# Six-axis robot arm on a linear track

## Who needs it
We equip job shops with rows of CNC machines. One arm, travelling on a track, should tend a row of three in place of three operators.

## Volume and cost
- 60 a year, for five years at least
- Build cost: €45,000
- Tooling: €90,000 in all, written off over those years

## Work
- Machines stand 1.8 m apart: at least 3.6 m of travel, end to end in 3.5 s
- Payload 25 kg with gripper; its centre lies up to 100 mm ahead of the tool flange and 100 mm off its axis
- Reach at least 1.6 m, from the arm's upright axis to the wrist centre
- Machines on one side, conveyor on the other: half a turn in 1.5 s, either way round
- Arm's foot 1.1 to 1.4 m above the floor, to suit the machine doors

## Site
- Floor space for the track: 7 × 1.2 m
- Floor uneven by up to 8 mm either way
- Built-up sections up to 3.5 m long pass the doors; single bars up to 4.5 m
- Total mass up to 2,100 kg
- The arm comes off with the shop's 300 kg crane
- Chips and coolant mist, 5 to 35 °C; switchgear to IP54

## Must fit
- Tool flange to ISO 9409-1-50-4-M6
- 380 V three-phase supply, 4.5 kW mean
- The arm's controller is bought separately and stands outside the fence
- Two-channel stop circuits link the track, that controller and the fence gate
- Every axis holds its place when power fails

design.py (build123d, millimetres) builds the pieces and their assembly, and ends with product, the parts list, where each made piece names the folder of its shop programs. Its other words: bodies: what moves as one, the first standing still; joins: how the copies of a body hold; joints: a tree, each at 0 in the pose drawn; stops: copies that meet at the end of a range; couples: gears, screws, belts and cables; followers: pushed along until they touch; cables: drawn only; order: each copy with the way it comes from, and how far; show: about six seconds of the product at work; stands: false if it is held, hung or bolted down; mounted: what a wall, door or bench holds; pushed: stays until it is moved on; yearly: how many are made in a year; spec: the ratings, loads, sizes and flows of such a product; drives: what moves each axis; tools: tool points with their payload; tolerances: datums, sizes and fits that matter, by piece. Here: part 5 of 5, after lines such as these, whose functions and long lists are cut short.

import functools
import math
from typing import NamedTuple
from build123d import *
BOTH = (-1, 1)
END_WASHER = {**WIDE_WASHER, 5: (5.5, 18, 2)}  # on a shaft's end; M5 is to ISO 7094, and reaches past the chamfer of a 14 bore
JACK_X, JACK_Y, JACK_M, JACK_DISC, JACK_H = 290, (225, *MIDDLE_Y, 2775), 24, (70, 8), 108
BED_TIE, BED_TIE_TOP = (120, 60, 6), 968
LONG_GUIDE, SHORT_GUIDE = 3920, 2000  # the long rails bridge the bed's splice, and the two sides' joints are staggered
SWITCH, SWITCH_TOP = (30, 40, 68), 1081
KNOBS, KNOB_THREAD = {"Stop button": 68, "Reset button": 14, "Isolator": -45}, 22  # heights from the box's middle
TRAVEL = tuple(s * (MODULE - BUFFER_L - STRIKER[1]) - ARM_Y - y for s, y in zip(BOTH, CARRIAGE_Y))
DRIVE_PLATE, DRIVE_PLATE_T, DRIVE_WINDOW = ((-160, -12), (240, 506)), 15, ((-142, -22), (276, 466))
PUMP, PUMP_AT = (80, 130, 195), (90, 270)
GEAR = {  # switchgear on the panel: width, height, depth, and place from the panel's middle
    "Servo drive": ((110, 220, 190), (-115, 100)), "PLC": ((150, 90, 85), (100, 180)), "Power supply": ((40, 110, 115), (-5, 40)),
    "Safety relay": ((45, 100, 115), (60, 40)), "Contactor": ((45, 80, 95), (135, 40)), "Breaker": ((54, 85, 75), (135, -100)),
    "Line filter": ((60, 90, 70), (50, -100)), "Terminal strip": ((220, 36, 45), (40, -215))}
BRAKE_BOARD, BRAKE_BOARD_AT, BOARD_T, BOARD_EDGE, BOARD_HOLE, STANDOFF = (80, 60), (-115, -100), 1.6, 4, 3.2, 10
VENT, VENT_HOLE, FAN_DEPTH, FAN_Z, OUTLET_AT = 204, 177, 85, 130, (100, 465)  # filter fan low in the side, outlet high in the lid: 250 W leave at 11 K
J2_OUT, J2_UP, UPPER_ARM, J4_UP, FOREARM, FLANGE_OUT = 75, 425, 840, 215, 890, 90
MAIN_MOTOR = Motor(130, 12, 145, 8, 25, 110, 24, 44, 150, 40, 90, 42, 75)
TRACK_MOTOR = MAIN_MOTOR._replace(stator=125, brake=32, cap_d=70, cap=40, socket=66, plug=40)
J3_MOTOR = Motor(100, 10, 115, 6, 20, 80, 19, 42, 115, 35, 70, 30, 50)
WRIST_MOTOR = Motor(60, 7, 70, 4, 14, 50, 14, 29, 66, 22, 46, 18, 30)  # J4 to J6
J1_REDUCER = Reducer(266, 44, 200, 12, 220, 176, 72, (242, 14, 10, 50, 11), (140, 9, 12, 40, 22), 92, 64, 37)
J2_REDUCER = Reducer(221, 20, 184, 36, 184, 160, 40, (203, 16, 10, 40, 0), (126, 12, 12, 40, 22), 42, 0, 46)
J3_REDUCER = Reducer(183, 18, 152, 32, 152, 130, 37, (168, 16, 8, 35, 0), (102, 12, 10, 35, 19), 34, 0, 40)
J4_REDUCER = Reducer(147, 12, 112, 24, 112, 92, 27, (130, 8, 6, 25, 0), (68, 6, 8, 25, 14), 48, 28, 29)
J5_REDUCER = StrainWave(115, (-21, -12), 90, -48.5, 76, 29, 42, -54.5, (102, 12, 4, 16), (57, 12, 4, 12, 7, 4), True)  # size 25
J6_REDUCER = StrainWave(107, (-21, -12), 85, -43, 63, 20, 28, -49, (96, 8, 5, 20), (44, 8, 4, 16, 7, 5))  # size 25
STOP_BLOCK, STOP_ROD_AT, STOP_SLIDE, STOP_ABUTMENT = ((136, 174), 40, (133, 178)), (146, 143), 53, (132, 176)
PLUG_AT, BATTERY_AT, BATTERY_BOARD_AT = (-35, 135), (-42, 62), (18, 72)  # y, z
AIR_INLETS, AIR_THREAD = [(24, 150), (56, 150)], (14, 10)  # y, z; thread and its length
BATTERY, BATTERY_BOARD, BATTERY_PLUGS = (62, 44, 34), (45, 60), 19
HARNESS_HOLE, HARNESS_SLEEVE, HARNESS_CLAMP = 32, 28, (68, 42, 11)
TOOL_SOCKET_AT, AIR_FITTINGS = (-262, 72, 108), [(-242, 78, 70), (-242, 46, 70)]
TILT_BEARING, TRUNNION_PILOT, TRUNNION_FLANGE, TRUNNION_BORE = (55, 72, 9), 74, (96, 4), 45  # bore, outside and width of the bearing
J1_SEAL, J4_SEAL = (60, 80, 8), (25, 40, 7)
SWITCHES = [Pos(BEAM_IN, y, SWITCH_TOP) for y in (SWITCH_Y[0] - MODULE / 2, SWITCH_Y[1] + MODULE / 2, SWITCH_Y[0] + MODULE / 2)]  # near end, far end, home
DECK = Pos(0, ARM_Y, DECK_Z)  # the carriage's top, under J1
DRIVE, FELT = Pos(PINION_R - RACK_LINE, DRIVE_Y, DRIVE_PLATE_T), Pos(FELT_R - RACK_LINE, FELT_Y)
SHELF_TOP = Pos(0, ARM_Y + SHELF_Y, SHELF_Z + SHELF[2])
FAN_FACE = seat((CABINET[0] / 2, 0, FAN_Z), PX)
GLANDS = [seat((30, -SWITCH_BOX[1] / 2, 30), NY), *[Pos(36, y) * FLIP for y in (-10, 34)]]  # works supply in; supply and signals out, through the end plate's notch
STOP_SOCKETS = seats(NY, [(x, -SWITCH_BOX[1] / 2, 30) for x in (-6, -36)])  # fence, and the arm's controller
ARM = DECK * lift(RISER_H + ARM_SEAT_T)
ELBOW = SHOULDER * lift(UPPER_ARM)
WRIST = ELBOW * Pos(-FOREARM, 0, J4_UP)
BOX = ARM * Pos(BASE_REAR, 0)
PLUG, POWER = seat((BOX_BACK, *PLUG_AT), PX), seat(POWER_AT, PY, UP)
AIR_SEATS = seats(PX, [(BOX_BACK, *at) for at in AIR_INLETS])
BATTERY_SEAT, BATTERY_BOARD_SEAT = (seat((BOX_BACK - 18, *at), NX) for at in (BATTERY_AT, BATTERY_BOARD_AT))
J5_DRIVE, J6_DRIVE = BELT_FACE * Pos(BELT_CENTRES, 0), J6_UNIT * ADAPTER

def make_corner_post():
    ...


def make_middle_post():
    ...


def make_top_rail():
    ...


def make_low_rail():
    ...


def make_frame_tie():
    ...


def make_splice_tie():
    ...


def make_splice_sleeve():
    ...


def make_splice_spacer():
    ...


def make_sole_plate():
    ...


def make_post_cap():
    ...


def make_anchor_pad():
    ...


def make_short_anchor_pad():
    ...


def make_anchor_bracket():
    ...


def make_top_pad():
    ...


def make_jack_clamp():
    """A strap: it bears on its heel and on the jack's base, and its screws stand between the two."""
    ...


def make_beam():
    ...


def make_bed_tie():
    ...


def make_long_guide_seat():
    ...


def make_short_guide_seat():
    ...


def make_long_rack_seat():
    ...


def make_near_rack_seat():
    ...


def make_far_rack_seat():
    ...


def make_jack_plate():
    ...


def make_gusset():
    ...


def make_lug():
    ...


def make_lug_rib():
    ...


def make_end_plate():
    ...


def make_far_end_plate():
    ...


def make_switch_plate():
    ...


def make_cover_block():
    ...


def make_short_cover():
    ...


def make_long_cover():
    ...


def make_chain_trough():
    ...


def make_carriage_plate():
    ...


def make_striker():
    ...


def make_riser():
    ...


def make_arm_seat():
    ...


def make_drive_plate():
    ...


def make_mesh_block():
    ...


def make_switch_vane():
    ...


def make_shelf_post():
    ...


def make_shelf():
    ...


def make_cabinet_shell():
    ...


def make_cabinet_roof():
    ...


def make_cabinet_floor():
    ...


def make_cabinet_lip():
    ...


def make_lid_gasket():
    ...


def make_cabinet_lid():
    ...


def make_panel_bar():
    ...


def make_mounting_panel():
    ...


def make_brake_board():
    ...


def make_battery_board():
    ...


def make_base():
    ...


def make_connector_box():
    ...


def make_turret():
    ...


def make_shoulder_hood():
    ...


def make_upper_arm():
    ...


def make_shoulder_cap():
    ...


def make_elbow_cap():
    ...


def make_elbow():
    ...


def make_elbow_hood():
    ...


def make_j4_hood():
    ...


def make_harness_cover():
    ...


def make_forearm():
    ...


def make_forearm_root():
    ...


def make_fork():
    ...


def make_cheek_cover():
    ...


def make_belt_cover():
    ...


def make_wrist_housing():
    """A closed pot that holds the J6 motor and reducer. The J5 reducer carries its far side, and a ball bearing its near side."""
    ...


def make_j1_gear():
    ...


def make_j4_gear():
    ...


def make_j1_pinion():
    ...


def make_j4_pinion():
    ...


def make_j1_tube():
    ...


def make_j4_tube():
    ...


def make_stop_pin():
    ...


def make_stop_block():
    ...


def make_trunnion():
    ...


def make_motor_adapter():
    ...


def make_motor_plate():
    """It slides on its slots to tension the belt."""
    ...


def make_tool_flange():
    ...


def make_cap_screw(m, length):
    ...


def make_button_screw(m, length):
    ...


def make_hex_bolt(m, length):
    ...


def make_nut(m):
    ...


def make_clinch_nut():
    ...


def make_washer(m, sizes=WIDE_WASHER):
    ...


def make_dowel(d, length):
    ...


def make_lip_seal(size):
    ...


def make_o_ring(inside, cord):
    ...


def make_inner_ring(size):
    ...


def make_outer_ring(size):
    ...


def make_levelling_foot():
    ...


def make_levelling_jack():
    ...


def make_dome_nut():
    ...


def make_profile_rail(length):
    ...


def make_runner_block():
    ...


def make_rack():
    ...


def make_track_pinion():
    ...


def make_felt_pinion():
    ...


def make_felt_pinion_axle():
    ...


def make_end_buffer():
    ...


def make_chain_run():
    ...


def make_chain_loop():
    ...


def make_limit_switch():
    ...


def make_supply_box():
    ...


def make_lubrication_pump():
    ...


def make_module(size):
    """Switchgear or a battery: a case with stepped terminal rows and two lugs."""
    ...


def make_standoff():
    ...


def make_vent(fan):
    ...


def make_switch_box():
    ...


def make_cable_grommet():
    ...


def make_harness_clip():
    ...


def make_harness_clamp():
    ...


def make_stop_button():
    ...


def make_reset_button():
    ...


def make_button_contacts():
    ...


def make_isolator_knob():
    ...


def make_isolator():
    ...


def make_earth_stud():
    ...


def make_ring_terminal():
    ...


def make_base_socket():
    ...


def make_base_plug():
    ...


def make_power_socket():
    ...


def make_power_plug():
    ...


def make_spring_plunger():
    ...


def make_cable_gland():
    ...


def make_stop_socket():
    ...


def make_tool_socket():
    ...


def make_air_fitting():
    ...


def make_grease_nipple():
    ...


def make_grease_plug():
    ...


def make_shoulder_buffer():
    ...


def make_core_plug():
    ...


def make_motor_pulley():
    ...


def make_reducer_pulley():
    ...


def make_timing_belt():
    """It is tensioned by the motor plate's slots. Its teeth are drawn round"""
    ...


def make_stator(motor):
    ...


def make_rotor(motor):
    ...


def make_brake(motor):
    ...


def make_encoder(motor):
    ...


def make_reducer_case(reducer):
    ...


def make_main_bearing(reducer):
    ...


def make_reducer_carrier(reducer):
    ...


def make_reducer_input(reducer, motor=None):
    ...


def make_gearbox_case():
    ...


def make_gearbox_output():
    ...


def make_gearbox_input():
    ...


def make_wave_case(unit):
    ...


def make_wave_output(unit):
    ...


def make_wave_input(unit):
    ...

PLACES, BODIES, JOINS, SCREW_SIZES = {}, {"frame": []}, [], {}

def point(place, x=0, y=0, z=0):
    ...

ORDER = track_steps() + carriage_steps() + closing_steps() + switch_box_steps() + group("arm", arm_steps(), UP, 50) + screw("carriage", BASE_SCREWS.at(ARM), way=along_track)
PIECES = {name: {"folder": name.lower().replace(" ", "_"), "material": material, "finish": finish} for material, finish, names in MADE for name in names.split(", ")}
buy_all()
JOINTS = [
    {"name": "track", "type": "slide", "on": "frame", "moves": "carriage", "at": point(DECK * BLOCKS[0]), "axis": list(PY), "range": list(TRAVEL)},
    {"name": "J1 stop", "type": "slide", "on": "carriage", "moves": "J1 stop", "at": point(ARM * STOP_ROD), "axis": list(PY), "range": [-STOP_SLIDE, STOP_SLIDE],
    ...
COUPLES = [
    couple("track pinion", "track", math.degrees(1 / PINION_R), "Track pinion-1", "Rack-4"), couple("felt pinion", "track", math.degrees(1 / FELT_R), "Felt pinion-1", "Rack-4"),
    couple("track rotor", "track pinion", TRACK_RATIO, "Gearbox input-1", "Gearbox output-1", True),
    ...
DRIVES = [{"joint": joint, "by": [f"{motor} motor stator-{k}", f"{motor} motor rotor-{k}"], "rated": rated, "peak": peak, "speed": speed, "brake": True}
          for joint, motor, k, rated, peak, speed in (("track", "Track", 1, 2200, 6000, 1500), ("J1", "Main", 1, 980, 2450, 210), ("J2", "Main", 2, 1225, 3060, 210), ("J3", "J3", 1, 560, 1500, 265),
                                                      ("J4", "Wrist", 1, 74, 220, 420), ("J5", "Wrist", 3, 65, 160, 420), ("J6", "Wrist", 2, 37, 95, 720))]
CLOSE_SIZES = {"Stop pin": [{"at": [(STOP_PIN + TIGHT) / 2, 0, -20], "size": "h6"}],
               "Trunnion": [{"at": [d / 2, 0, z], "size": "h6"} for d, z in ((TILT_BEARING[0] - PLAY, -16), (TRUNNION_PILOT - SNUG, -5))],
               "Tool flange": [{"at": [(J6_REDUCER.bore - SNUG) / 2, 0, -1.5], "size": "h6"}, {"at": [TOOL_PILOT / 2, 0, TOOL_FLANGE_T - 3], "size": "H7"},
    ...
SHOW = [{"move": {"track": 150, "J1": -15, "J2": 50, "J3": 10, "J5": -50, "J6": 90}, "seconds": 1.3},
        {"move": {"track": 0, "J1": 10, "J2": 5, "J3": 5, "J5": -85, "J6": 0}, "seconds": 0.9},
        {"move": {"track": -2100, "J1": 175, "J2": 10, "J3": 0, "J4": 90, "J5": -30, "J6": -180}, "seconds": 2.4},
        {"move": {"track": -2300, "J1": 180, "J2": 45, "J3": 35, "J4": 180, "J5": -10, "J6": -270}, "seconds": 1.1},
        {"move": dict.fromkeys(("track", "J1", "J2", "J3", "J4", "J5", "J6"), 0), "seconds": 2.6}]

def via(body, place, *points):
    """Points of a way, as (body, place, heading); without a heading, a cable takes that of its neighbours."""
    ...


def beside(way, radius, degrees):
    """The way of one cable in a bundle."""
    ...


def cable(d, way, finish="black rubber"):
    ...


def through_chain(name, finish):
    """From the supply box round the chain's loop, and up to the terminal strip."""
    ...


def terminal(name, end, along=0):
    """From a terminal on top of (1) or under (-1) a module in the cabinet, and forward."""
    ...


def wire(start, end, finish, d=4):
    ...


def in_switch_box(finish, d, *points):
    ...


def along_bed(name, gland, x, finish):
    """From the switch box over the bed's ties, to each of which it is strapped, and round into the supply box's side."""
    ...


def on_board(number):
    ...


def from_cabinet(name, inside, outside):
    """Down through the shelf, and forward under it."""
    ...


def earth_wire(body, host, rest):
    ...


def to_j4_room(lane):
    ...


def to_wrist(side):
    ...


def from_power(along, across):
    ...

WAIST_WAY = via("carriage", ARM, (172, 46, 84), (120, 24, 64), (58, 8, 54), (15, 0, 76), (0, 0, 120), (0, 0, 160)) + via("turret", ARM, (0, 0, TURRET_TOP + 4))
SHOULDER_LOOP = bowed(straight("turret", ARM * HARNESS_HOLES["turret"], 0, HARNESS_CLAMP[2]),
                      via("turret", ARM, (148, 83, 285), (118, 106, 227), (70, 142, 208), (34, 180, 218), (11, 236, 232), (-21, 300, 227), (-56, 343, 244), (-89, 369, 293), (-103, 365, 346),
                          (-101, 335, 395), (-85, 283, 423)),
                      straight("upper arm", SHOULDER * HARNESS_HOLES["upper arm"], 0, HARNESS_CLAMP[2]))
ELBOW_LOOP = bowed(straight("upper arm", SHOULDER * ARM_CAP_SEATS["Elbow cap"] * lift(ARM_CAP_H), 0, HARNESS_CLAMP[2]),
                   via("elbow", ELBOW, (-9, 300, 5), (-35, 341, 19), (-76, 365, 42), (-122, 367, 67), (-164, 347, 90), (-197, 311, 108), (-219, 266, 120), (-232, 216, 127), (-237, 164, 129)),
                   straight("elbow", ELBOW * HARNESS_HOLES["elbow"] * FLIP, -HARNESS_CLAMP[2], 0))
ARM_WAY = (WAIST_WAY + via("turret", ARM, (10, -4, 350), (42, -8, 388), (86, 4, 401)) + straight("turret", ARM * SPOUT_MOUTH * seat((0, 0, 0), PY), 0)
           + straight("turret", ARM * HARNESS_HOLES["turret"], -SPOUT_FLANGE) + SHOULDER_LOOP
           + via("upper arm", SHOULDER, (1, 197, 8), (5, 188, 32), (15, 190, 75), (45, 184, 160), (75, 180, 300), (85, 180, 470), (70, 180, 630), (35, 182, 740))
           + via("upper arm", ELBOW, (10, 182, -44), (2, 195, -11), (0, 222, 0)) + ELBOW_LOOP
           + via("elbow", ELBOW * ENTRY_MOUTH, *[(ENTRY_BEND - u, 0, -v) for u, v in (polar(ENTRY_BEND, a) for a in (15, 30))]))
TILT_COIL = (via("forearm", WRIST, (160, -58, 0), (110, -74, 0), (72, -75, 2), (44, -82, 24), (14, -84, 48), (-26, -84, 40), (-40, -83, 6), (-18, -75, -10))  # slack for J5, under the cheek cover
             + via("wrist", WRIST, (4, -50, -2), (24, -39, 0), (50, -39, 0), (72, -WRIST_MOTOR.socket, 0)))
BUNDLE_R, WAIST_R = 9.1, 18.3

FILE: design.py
# Supply rails
#   400 V 3-phase, 16 A: works supply, lockable isolator in the fixed switch box, supply box, chain, terminal strip, breaker, contactor, line filter, servo drive (3.5 kW, 24 A peak); 5 x 2.5 mm2 with earth.
#   24 V, 5 A: power supply to the PLC, the safety relay, the brake board and the filter fan.
#   Arm, 200 V 3-phase drives of 40 A peak (J1, J2), 20 A (J3) and 10 A (J4 to J6), and the brakes: from the arm's own controller, at the power plug (30 poles and earth).
#     Encoders (6 x 6 poles) and 24 V 2 A for the tool (12 poles): from that controller, at the round base plug.
#     That controller's two cables and the works' air hose are laid in the chain's free width on site.
#   6 V, 1 mA: encoder battery, through the battery board to the six encoders.
# Loads and inputs
#   Track motor: servo drive, motor cable 4 x 2.5 mm2. Its brake (24 V 0.9 A): brake board, terminal strip, brake lead. Its encoder: servo drive, encoder cable.
#   J1 to J6 motor, brake and encoder: one hybrid cable each from the power socket, behind which the encoder pairs go on as one loom to the base socket.
#     J5's and J6's have a plug in the fork's neck. Tool socket: one lead from the base socket in the same bundle, beside two air hoses from the box's inlets.
#     All the arm's cables are robot cable for a twist of 360 degrees a metre either way.
#   Home switch: supply box, signal cable in the chain (25 x 0.5 mm2), terminal strip, PLC input. Lubrication pump (0.4 A): PLC output. Filter fan (0.35 A): always on.
#   Stop button, the two end switches, and the fence's gate and stop buttons (first stop socket): signal cable, two channels each, to the safety relay. It takes the drive's torque off,
#     drops the contactor and the brake, and opens the arm's stop loop (second stop socket), until it is reset.
#     The switch box lies within the arm's reach, so its reset button only clears its own stop button and the end switches. The cell is reset from a button outside the gate,
#     by two more poles of the first stop socket and the relay's sixth input.
#   Earth: a stud of its own on the bed, the cabinet and its lid, a terminal in the switch box; the track motor and the arm by the earth cores of their cables.
CABLES = [
    through_chain("supply", "black rubber"), through_chain("signal", "grey rubber"),
    along_bed("supply", GLANDS[1], 110, "black rubber"), along_bed("signal", GLANDS[2], 134, "grey rubber"),
    in_switch_box("black", 6, (30, -102, 30), (24, -88, 36), (14, -74, 52)), in_switch_box("black", 6, (18, -30, 40), (28, -18, 24), (36, -10, 8)),
    *[in_switch_box("yellow", 3, (6 * s, KNOBS[name], 45), (16 + 4 * s, KNOBS[name] / 2 + 17, 26), (36 + 2 * s, 34, 8)) for name in ("Stop button", "Reset button") for s in BOTH],
    *[in_switch_box("yellow", 4, (p.position.X, -102, 30), (p.position.X, -70, 24), (0, 10, 20), (24, 30, 18), (34, 34, 8)) for p in STOP_SOCKETS],
    *[cable(5, via("frame", switch, (-15, 0, -SWITCH[2]), (-20, 8 * s, -88), (-30, 40 * s, -102 + k), (-32, 200 * s, -105 + k))
            + via("frame", Pos(0, -JACK_Y[0], BED_TIE_TOP + k), (113, -150 * s, 6), (100, -50 * s, 16), (65, -30 * s, 22)), "grey rubber") for switch, s, k in zip(SWITCHES, (1, -1, -1), (0, 0, 6))],
    from_cabinet("motor", via("carriage", SHELF_TOP, (100, -20, 290), (88, -14, 170), (28, -60, 64)), via("carriage", DECK * DRIVE, (10, 170, 120), (-85, 90, 190), (-97, 30, 203))),
    from_cabinet("encoder", via("carriage", SHELF_TOP, (130, -20, 290), (110, -30, 160), (43, -68, 54)), via("carriage", DECK * DRIVE, (50, 150, 150), (-30, 80, 295), (-52, 17.5, 323))),
    from_cabinet("brake", via("carriage", SHELF_TOP, (2, -104, 67)), via("carriage", DECK * DRIVE, (-6, 168, 124), (-99, 90, 190), (-109, 30, 203))),
    from_cabinet("pump", via("carriage", SHELF_TOP, (16, -102, 67)), via("carriage", DECK, (50, 560, 40), (95, 440, 8), (105, 360, 28), (105, PUMP_AT[1] + PUMP[0] / 2, 40))),
    cable(4, via("carriage", DECK, (PUMP_AT[0] - PUMP[0] / 2, PUMP_AT[1], 50)) + via("carriage", DECK * FELT, (45, -8, 56), (10, 0, 44), (0, 0, DRIVE_PLATE_T)), "clear plastic"),
    wire(terminal("Terminal strip", 1, 90), terminal("Breaker", -1, -15), "black", 6),
    wire(terminal("Terminal strip", 1, -60), via("carriage", SHELF_TOP * FAN_FACE, (-52, -52, -FAN_DEPTH), (-52, -48, -FAN_DEPTH - 40)), "blue"),
    wire(terminal("Breaker", 1, 12), terminal("Contactor", -1, 12), "black", 6), wire(terminal("Contactor", -1, -12), terminal("Line filter", 1, 15), "black", 6),
    wire(terminal("Line filter", 1, -15), terminal("Servo drive", -1, 45), "black", 6), wire(terminal("Breaker", 1, -12), terminal("Power supply", -1, 10), "black"),
    wire(terminal("Power supply", 1, -10), terminal("PLC", -1, -65), "blue"), wire(terminal("Power supply", 1, 10), terminal("Safety relay", 1, -12), "blue"),
    wire(terminal("Safety relay", 1, 12), terminal("Contactor", 1), "blue"), wire(terminal("Safety relay", -1, -12), on_board(0), "blue"),
    wire(terminal("PLC", -1, -30) + terminal("Power supply", -1, 20)[-1:], on_board(1), "blue"), wire(terminal("Terminal strip", 1, -100), on_board(2), "blue"),
    wire(terminal("Safety relay", -1, -19), terminal("Servo drive", -1, 30), "yellow"), wire(terminal("Safety relay", -1, 19), terminal("Terminal strip", 1, -80), "yellow"),
    wire(terminal("PLC", 1, -50), terminal("Servo drive", 1, 30), "green"), wire(terminal("PLC", -1, 0) + terminal("Safety relay", -1, 38)[-1:], terminal("Terminal strip", 1, 55), "grey"),
    earth_wire("carriage", "Cabinet floor", via("carriage", SHELF_TOP, (-138, -88, 26), (-140, -100, 67))),
    earth_wire("carriage", "Cabinet lid", via("carriage", SHELF_TOP, (-150, 95, 30), (-60, 40, 14), (-110, -50, 16), (-124, -92, 34), (-126, -100, 67))),
    earth_wire("frame", "Bed tie", via("frame", Pos(0, -JACK_Y[0], BED_TIE_TOP), (-102, 24, 16), (-65, 30, 22))),
    *[cable(2, via("carriage", BOX, (25, BATTERY_AT[0] + BATTERY[0] / 2, BATTERY_AT[1] - 4 * s), (26, 8, 56 - 2 * s)) + via("carriage", BOX * BATTERY_BOARD_SEAT, (1.25 * (s - 1), BATTERY_PLUGS, BOARD_T)), finish)
      for s, finish in zip(BOTH, ("red plastic", "black plastic"))],
    cable(3, via("carriage", BOX * BATTERY_BOARD_SEAT, (0, -BATTERY_PLUGS, BOARD_T)) + via("carriage", BOX, (28, 10, 104), (32, -14, 120), (52, -28, 126)), "red plastic"),
    cable(9, via("carriage", BOX * POWER, (33, 0, -9), (33, -4, -50)) + via("carriage", BOX, (20, 5, 130), (28, -24, 136), (52, -35, 140))),
    cable(HARNESS_SLEEVE, SHOULDER_LOOP), cable(HARNESS_SLEEVE, ELBOW_LOOP),  # a braided sleeve over each outside loop, from clamp to clamp
    cable(12, from_power(-26, 6) + beside(WAIST_WAY, WAIST_R, 180) + via("turret", ARM, (2, -28, 360), (6, -24, 440), (10, -14, 484), (30, -30, 510))),
    cable(12, from_power(-12, 6) + beside(WAIST_WAY, WAIST_R, 140) + via("turret", ARM, (-14, -28, 334), (-32, -72, 341), (-58, -118, 324), (-72, -156, 326), (-75, -174, 350))),
    cable(10, from_power(2, 6) + ARM_WAY + via("elbow", ELBOW, (-224, 55, 114), (-168, -10, 52), (-118, -13, 17), (-86, -19, 10), (-65, -42, 4), (-61, -70, 0), (-58, -92, 0), (-50, -108, 0))),
    cable(8, from_power(-6, -8) + beside(ARM_WAY, BUNDLE_R, 0) + to_j4_room(1) + via("elbow", ELBOW, (-178, 0, 174), (-142, 0, 220), (-132, 0, 257))),
    cable(8, from_power(6, -8) + beside(ARM_WAY, BUNDLE_R, 60) + to_wrist(1) + via("forearm", WRIST * J5_DRIVE, (WRIST_MOTOR.socket, 0, -96))),
    cable(8, from_power(18, 0) + beside(ARM_WAY, BUNDLE_R, 120) + to_wrist(-1) + TILT_COIL),
    cable(6, via("carriage", BOX * PLUG, (0, -6, -10)) + via("carriage", ARM, (205, -28, 116), (172, -4, 92)) + beside(ARM_WAY, BUNDLE_R, 180)[1:]
          + via("elbow", ELBOW, (-218, 33, 108), (-184, -16, 102), (-146, -2, 80), (-154, 43, 76), (-187, 61, 96), (-251, 72, 108))),
    *[cable(6, via("carriage", BOX * inlet, (0, 0, -AIR_THREAD[1]), (0, -2, -22), (-4, -18, -40), (-14, -44, -58)) + beside(ARM_WAY, BUNDLE_R, turn)[1:]
            + via("elbow", ELBOW, (-202, 14, 64 + y / 4), (-164, -23, 30 + y / 4), (-118, y / 2 - 23, 29 + y / 4), (-138, y + 2, 49), (x + 38, y, z), (x + AIR_THREAD[1], y, z)))
      for turn, inlet, (x, y, z) in zip((240, 300), AIR_SEATS, AIR_FITTINGS)]]


def copies(name, piece):
    return [place * piece for place in PLACES[name]]


if __name__ == "__main__":
    assembly = Compound(children=[
        *copies("Corner post", make_corner_post()),  # Corner post
        *copies("Low rail", make_low_rail()),  # Low rail
        *copies("Top rail", make_top_rail()),  # Top rail
        *copies("Middle post", make_middle_post()),  # Middle post
        *copies("Splice tie", make_splice_tie()),  # Splice tie
        *copies("Frame tie", make_frame_tie()),  # Frame tie
        *copies("Splice sleeve", make_splice_sleeve()),  # Splice sleeve
        *copies("Sole plate", make_sole_plate()),  # Sole plate
        *copies("Top pad", make_top_pad()),  # Top pad
        *copies("Post cap", make_post_cap()),  # Post cap
        *copies("Short anchor pad", make_short_anchor_pad()),  # Short anchor pad
        *copies("Anchor pad", make_anchor_pad()),  # Anchor pad
        *copies("Splice spacer", make_splice_spacer()),  # Splice spacer
        *copies("Anchor bracket", make_anchor_bracket()),  # Anchor bracket
        *copies("Beam", make_beam()),  # Beam
        *copies("Bed tie", make_bed_tie()),  # Bed tie
        *copies("Long rack seat", make_long_rack_seat()),  # Long rack seat
        *copies("Near rack seat", make_near_rack_seat()),  # Near rack seat
        *copies("Long guide seat", make_long_guide_seat()),  # Long guide seat
        *copies("Short guide seat", make_short_guide_seat()),  # Short guide seat
        *copies("Jack plate", make_jack_plate()),  # Jack plate
        *copies("Gusset", make_gusset()),  # Gusset
        *copies("Lug", make_lug()),  # Lug
        *copies("Lug rib", make_lug_rib()),  # Lug rib
        *copies("Far rack seat", make_far_rack_seat()),  # Far rack seat
        *copies("Jack clamp", make_jack_clamp()),  # Jack clamp
        *copies("Chain trough", make_chain_trough()),  # Chain trough
        *copies("Carriage plate", make_carriage_plate()),  # Carriage plate
        *copies("Riser", make_riser()),  # Riser
        *copies("Arm seat", make_arm_seat()),  # Arm seat
        *copies("Striker", make_striker()),  # Striker
        *copies("Switch vane", make_switch_vane()),  # Switch vane
        *copies("Drive plate", make_drive_plate()),  # Drive plate
        *copies("Mesh block", make_mesh_block()),  # Mesh block
        *copies("Shelf post", make_shelf_post()),  # Shelf post
        *copies("Shelf", make_shelf()),  # Shelf
        *copies("Cabinet shell", make_cabinet_shell()),  # Cabinet shell
        *copies("Cabinet floor", make_cabinet_floor()),  # Cabinet floor
        *copies("Cabinet lid", make_cabinet_lid()),  # Cabinet lid
        *copies("Cabinet roof", make_cabinet_roof()),  # Cabinet roof
        *copies("Cabinet lip", make_cabinet_lip()),  # Cabinet lip
        *copies("Panel bar", make_panel_bar()),  # Panel bar
        *copies("Mounting panel", make_mounting_panel()),  # Mounting panel
        *copies("Brake board", make_brake_board()),  # Brake board
        *copies("Lid gasket", make_lid_gasket()),  # Lid gasket
        *copies("End plate", make_end_plate()),  # End plate
        *copies("Cover block", make_cover_block()),  # Cover block
        *copies("Far end plate", make_far_end_plate()),  # Far end plate
        *copies("Short cover", make_short_cover()),  # Short cover
        *copies("Long cover", make_long_cover()),  # Long cover
        *copies("Switch plate", make_switch_plate()),  # Switch plate
        *copies("Base", make_base()),  # Base
        *copies("Turret", make_turret()),  # Turret
        *copies("Stop pin", make_stop_pin()),  # Stop pin
        *copies("J1 gear", make_j1_gear()),  # J1 gear
        *copies("J1 pinion", make_j1_pinion()),  # J1 pinion
        *copies("Stop block", make_stop_block()),  # Stop block
        *copies("J1 tube", make_j1_tube()),  # J1 tube
        *copies("Connector box", make_connector_box()),  # Connector box
        *copies("Battery board", make_battery_board()),  # Battery board
        *copies("Shoulder hood", make_shoulder_hood()),  # Shoulder hood
        *copies("Upper arm", make_upper_arm()),  # Upper arm
        *copies("Elbow", make_elbow()),  # Elbow
        *copies("J4 gear", make_j4_gear()),  # J4 gear
        *copies("J4 pinion", make_j4_pinion()),  # J4 pinion
        *copies("Shoulder cap", make_shoulder_cap()),  # Shoulder cap
        *copies("Elbow cap", make_elbow_cap()),  # Elbow cap
        *copies("Forearm root", make_forearm_root()),  # Forearm root
        *copies("J4 tube", make_j4_tube()),  # J4 tube
        *copies("Forearm", make_forearm()),  # Forearm
        *copies("Fork", make_fork()),  # Fork
        *copies("Wrist housing", make_wrist_housing()),  # Wrist housing
        *copies("Trunnion", make_trunnion()),  # Trunnion
        *copies("Motor adapter", make_motor_adapter()),  # Motor adapter
        *copies("Tool flange", make_tool_flange()),  # Tool flange
        *copies("Motor plate", make_motor_plate()),  # Motor plate
        *copies("Belt cover", make_belt_cover()),  # Belt cover
        *copies("Cheek cover", make_cheek_cover()),  # Cheek cover
        *copies("J4 hood", make_j4_hood()),  # J4 hood
        *copies("Elbow hood", make_elbow_hood()),  # Elbow hood
        *copies("Harness cover", make_harness_cover()),  # Harness cover
        *copies("Nut M20", make_nut(20)),  # Nut M20
        *copies("Levelling foot", make_levelling_foot()),  # Levelling foot
        *copies("Washer M12", make_washer(12)),  # Washer M12
        *copies("Nut M12", make_nut(12)),  # Nut M12
        *copies("Dowel 12x30", make_dowel(12, 30)),  # Dowel 12x30
        *copies("Earth stud", make_earth_stud()),  # Earth stud
        *copies("Ring terminal", make_ring_terminal()),  # Ring terminal
        *copies("Nut M6", make_nut(6)),  # Nut M6
        *copies("Levelling jack", make_levelling_jack()),  # Levelling jack
        *copies("Nut M24", make_nut(24)),  # Nut M24
        *copies("Dome nut", make_dome_nut()),  # Dome nut
        *copies("Long profile rail", make_profile_rail(LONG_GUIDE)),  # Long profile rail
        *copies("Short profile rail", make_profile_rail(SHORT_GUIDE)),  # Short profile rail
        *copies("Rack", make_rack()),  # Rack
        *copies("Dowel 8x40", make_dowel(8, 40)),  # Dowel 8x40
        *copies("Limit switch", make_limit_switch()),  # Limit switch
        *copies("Supply box", make_supply_box()),  # Supply box
        *copies("Runner block", make_runner_block()),  # Runner block
        *copies("Gearbox case", make_gearbox_case()),  # Gearbox case
        *copies("Gearbox output", make_gearbox_output()),  # Gearbox output
        *copies("Gearbox input", make_gearbox_input()),  # Gearbox input
        *copies("Track motor stator", make_stator(TRACK_MOTOR)),  # Track motor stator
        *copies("Track motor rotor", make_rotor(TRACK_MOTOR)),  # Track motor rotor
        *copies("Track motor brake", make_brake(TRACK_MOTOR)),  # Track motor brake
        *copies("Track motor encoder", make_encoder(TRACK_MOTOR)),  # Track motor encoder
        *copies("Track pinion", make_track_pinion()),  # Track pinion
        *copies("Felt pinion axle", make_felt_pinion_axle()),  # Felt pinion axle
        *copies("Felt pinion", make_felt_pinion()),  # Felt pinion
        *copies("Lubrication pump", make_lubrication_pump()),  # Lubrication pump
        *copies("Nut M10", make_nut(10)),  # Nut M10
        *copies("Chain run", make_chain_run()),  # Chain run
        *copies("Chain loop", make_chain_loop()),  # Chain loop
        *copies("Cable grommet", make_cable_grommet()),  # Cable grommet
        *copies("Clinch nut", make_clinch_nut()),  # Clinch nut
        *copies("Servo drive", make_module(GEAR["Servo drive"][0])),  # Servo drive
        *copies("PLC", make_module(GEAR["PLC"][0])),  # PLC
        *copies("Power supply", make_module(GEAR["Power supply"][0])),  # Power supply
        *copies("Safety relay", make_module(GEAR["Safety relay"][0])),  # Safety relay
        *copies("Contactor", make_module(GEAR["Contactor"][0])),  # Contactor
        *copies("Breaker", make_module(GEAR["Breaker"][0])),  # Breaker
        *copies("Line filter", make_module(GEAR["Line filter"][0])),  # Line filter
        *copies("Terminal strip", make_module(GEAR["Terminal strip"][0])),  # Terminal strip
        *copies("Standoff", make_standoff()),  # Standoff
        *copies("Outlet filter", make_vent(fan=False)),  # Outlet filter
        *copies("Filter fan", make_vent(fan=True)),  # Filter fan
        *copies("End buffer", make_end_buffer()),  # End buffer
        *copies("Switch box", make_switch_box()),  # Switch box
        *copies("Cable gland", make_cable_gland()),  # Cable gland
        *copies("Stop socket", make_stop_socket()),  # Stop socket
        *copies("Stop button", make_stop_button()),  # Stop button
        *copies("Reset button", make_reset_button()),  # Reset button
        *copies("Isolator knob", make_isolator_knob()),  # Isolator knob
        *copies("Stop contacts", make_button_contacts()),  # Stop contacts
        *copies("Reset contacts", make_button_contacts()),  # Reset contacts
        *copies("Isolator", make_isolator()),  # Isolator
        *copies("J1 seal", make_lip_seal(J1_SEAL)),  # J1 seal
        *copies("Grease nipple", make_grease_nipple()),  # Grease nipple
        *copies("Grease plug", make_grease_plug()),  # Grease plug
        *copies("Harness clamp", make_harness_clamp()),  # Harness clamp
        *copies("Harness clip", make_harness_clip()),  # Harness clip
        *copies("J1 reducer case", make_reducer_case(J1_REDUCER)),  # J1 reducer case
        *copies("J1 reducer carrier", make_reducer_carrier(J1_REDUCER)),  # J1 reducer carrier
        *copies("J1 reducer input", make_reducer_input(J1_REDUCER)),  # J1 reducer input
        *copies("J1 main bearing", make_main_bearing(J1_REDUCER)),  # J1 main bearing
        *copies("Main motor stator", make_stator(MAIN_MOTOR)),  # Main motor stator
        *copies("Main motor rotor", make_rotor(MAIN_MOTOR)),  # Main motor rotor
        *copies("Main motor brake", make_brake(MAIN_MOTOR)),  # Main motor brake
        *copies("Main motor encoder", make_encoder(MAIN_MOTOR)),  # Main motor encoder
        *copies("Washer M10", make_washer(10)),  # Washer M10
        *copies("O-ring 201x2", make_o_ring(201, 2)),  # O-ring 201x2
        *copies("O-ring 111x2", make_o_ring(111, 2)),  # O-ring 111x2
        *copies("Spring plunger", make_spring_plunger()),  # Spring plunger
        *copies("O-ring 93x2", make_o_ring(93, 2)),  # O-ring 93x2
        *copies("Encoder battery", make_module(BATTERY)),  # Encoder battery
        *copies("Base socket", make_base_socket()),  # Base socket
        *copies("Base plug", make_base_plug()),  # Base plug
        *copies("Power socket", make_power_socket()),  # Power socket
        *copies("Power plug", make_power_plug()),  # Power plug
        *copies("Air fitting", make_air_fitting()),  # Air fitting
        *copies("J2 reducer case", make_reducer_case(J2_REDUCER)),  # J2 reducer case
        *copies("J2 reducer carrier", make_reducer_carrier(J2_REDUCER)),  # J2 reducer carrier
        *copies("J2 reducer input", make_reducer_input(J2_REDUCER, MAIN_MOTOR)),  # J2 reducer input
        *copies("J2 main bearing", make_main_bearing(J2_REDUCER)),  # J2 main bearing
        *copies("O-ring 185x2", make_o_ring(185, 2)),  # O-ring 185x2
        *copies("Core plug", make_core_plug()),  # Core plug
        *copies("Shoulder buffer", make_shoulder_buffer()),  # Shoulder buffer
        *copies("Dowel 20x60", make_dowel(20, 60)),  # Dowel 20x60
        *copies("J3 reducer case", make_reducer_case(J3_REDUCER)),  # J3 reducer case
        *copies("J3 reducer carrier", make_reducer_carrier(J3_REDUCER)),  # J3 reducer carrier
        *copies("J3 reducer input", make_reducer_input(J3_REDUCER, J3_MOTOR)),  # J3 reducer input
        *copies("J3 main bearing", make_main_bearing(J3_REDUCER)),  # J3 main bearing
        *copies("J3 motor stator", make_stator(J3_MOTOR)),  # J3 motor stator
        *copies("J3 motor rotor", make_rotor(J3_MOTOR)),  # J3 motor rotor
        *copies("J3 motor brake", make_brake(J3_MOTOR)),  # J3 motor brake
        *copies("J3 motor encoder", make_encoder(J3_MOTOR)),  # J3 motor encoder
        *copies("O-ring 153x2", make_o_ring(153, 2)),  # O-ring 153x2
        *copies("O-ring 81x2", make_o_ring(81, 2)),  # O-ring 81x2
        *copies("J4 seal", make_lip_seal(J4_SEAL)),  # J4 seal
        *copies("J4 reducer case", make_reducer_case(J4_REDUCER)),  # J4 reducer case
        *copies("J4 reducer carrier", make_reducer_carrier(J4_REDUCER)),  # J4 reducer carrier
        *copies("J4 reducer input", make_reducer_input(J4_REDUCER)),  # J4 reducer input
        *copies("J4 main bearing", make_main_bearing(J4_REDUCER)),  # J4 main bearing
        *copies("Wrist motor stator", make_stator(WRIST_MOTOR)),  # Wrist motor stator
        *copies("Wrist motor rotor", make_rotor(WRIST_MOTOR)),  # Wrist motor rotor
        *copies("Wrist motor brake", make_brake(WRIST_MOTOR)),  # Wrist motor brake
        *copies("Wrist motor encoder", make_encoder(WRIST_MOTOR)),  # Wrist motor encoder
        *copies("Washer M5", make_washer(5)),  # Washer M5
        *copies("End washer M5", make_washer(5, END_WASHER)),  # End washer M5
        *copies("O-ring 113x2", make_o_ring(113, 2)),  # O-ring 113x2
        *copies("O-ring 51x2", make_o_ring(51, 2)),  # O-ring 51x2
        *copies("Tool socket", make_tool_socket()),  # Tool socket
        *copies("O-ring 49x2", make_o_ring(49, 2)),  # O-ring 49x2
        *copies("Tilt bearing outer ring", make_outer_ring(TILT_BEARING)),  # Tilt bearing outer ring
        *copies("Tilt bearing inner ring", make_inner_ring(TILT_BEARING)),  # Tilt bearing inner ring
        *copies("Dowel 6x18", make_dowel(6, 18)),  # Dowel 6x18
        *copies("J5 reducer case", make_wave_case(J5_REDUCER)),  # J5 reducer case
        *copies("J5 reducer output", make_wave_output(J5_REDUCER)),  # J5 reducer output
        *copies("J5 reducer input", make_wave_input(J5_REDUCER)),  # J5 reducer input
        *copies("J6 reducer case", make_wave_case(J6_REDUCER)),  # J6 reducer case
        *copies("J6 reducer output", make_wave_output(J6_REDUCER)),  # J6 reducer output
        *copies("J6 reducer input", make_wave_input(J6_REDUCER)),  # J6 reducer input

        *copies("Dowel 4x12", make_dowel(4, 12)),  # Dowel 4x12
        *copies("Motor pulley", make_motor_pulley()),  # Motor pulley
        *copies("Timing belt", make_timing_belt()),  # Timing belt
        *copies("Reducer pulley", make_reducer_pulley()),  # Reducer pulley
        *copies("Hex bolt M12x200", make_hex_bolt(12, 200)),  # Hex bolt M12x200
        *copies("Hex bolt M12x25, thread lock", make_hex_bolt(12, 25)),  # Hex bolt M12x25, thread lock
        *copies("Cap screw M12x55", make_cap_screw(12, 55)),  # Cap screw M12x55
        *copies("Button screw M10x30", make_button_screw(10, 30)),  # Button screw M10x30
        *copies("Cap screw M8x25", make_cap_screw(8, 25)),  # Cap screw M8x25
        *copies("Cap screw M8x30", make_cap_screw(8, 30)),  # Cap screw M8x30
        *copies("Cap screw M5x40", make_cap_screw(5, 40)),  # Cap screw M5x40
        *copies("Button screw M6x10, thread lock", make_button_screw(6, 10)),  # Button screw M6x10, thread lock
        *copies("Cap screw M8x20, thread lock", make_cap_screw(8, 20)),  # Cap screw M8x20, thread lock
        *copies("Cap screw M12x35, thread lock", make_cap_screw(12, 35)),  # Cap screw M12x35, thread lock
        *copies("Cap screw M10x35", make_cap_screw(10, 35)),  # Cap screw M10x35
        *copies("Cap screw M10x40", make_cap_screw(10, 40)),  # Cap screw M10x40
        *copies("Cap screw M6x16", make_cap_screw(6, 16)),  # Cap screw M6x16
        *copies("Hex bolt M10x55", make_hex_bolt(10, 55)),  # Hex bolt M10x55
        *copies("Cap screw M12x180", make_cap_screw(12, 180)),  # Cap screw M12x180
        *copies("Button screw M4x8", make_button_screw(4, 8)),  # Button screw M4x8
        *copies("Cap screw M3x6", make_cap_screw(3, 6)),  # Cap screw M3x6
        *copies("Button screw M4x12", make_button_screw(4, 12)),  # Button screw M4x12
        *copies("Button screw M6x12, thread lock", make_button_screw(6, 12)),  # Button screw M6x12, thread lock
        *copies("Cap screw M12x65", make_cap_screw(12, 65)),  # Cap screw M12x65
        *copies("Cap screw M6x40", make_cap_screw(6, 40)),  # Cap screw M6x40
        *copies("Cap screw M4x16", make_cap_screw(4, 16)),  # Cap screw M4x16
        *copies("Cap screw M6x16, thread lock", make_cap_screw(6, 16)),  # Cap screw M6x16, thread lock
        *copies("Cap screw M5x20", make_cap_screw(5, 20)),  # Cap screw M5x20
        *copies("Cap screw M6x20", make_cap_screw(6, 20)),  # Cap screw M6x20
        *copies("Cap screw M10x25, thread lock", make_cap_screw(10, 25)),  # Cap screw M10x25, thread lock
        *copies("Cap screw M10x50", make_cap_screw(10, 50)),  # Cap screw M10x50
        *copies("Cap screw M10x180", make_cap_screw(10, 180)),  # Cap screw M10x180
        *copies("Cap screw M12x40", make_cap_screw(12, 40)),  # Cap screw M12x40
        *copies("Cap screw M4x12", make_cap_screw(4, 12)),  # Cap screw M4x12
        *copies("Cap screw M6x70", make_cap_screw(6, 70)),  # Cap screw M6x70
        *copies("Cap screw M8x35", make_cap_screw(8, 35)),  # Cap screw M8x35
        *copies("Cap screw M5x12, thread lock", make_cap_screw(5, 12)),  # Cap screw M5x12, thread lock
        *copies("Cap screw M6x25", make_cap_screw(6, 25)),  # Cap screw M6x25
        *copies("Cap screw M4x14", make_cap_screw(4, 14)),  # Cap screw M4x14
        *copies("Button screw M5x12, thread lock", make_button_screw(5, 12)),  # Button screw M5x12, thread lock
        *copies("Cap screw M6x90", make_cap_screw(6, 90)),  # Cap screw M6x90
        *copies("Cap screw M4x20", make_cap_screw(4, 20)),  # Cap screw M4x20
        *copies("Cap screw M3x8", make_cap_screw(3, 8)),  # Cap screw M3x8
        *copies("Cap screw M8x90", make_cap_screw(8, 90)),  # Cap screw M8x90
        *copies("Cap screw M16x45", make_cap_screw(16, 45)),  # Cap screw M16x45
    ])

product = {
    "name": "Six-axis industrial robot arm on a raised linear track",
    "yearly": 60,
    "pieces": PIECES,
    "bodies": BODIES,
    "joins": JOINS,
    "joints": JOINTS,
    "stops": [*[{"joint": "track", "at": at, "between": [f"Striker-{k + 1}", f"End buffer-{2 * k + 1}"]} for k, at in enumerate(TRAVEL)],
              *[{"joint": "J1 stop", "at": s * STOP_SLIDE, "between": ["Stop block-1", "Base-1"]} for s in BOTH]],
    "couples": COUPLES,
    "followers": [{"joint": "J1 stop", "between": ["Stop block-1", "Stop pin-1"], "pushed": True}],
    "drives": DRIVES,
    "tools": [{"on": "Tool flange-1", "at": point(WRIST, -FLANGE_OUT), "payload_kg": 25}],
    "tolerances": {name: {"general": "ISO 2768-mK", "features": features} for name, features in CLOSE_SIZES.items()},
    "cables": CABLES,
    "order": ORDER,
    "show": SHOW,
    "stands": False,
    "mounted": [f"{name}-{k + 1}" for name in ("Anchor bracket", "Levelling foot") for k in range(len(PLACES[name]))],  # the brackets are anchored; the feet only stand
    "spec": {"grams": 1890000, "volts": 380, "watts": 4500},
}
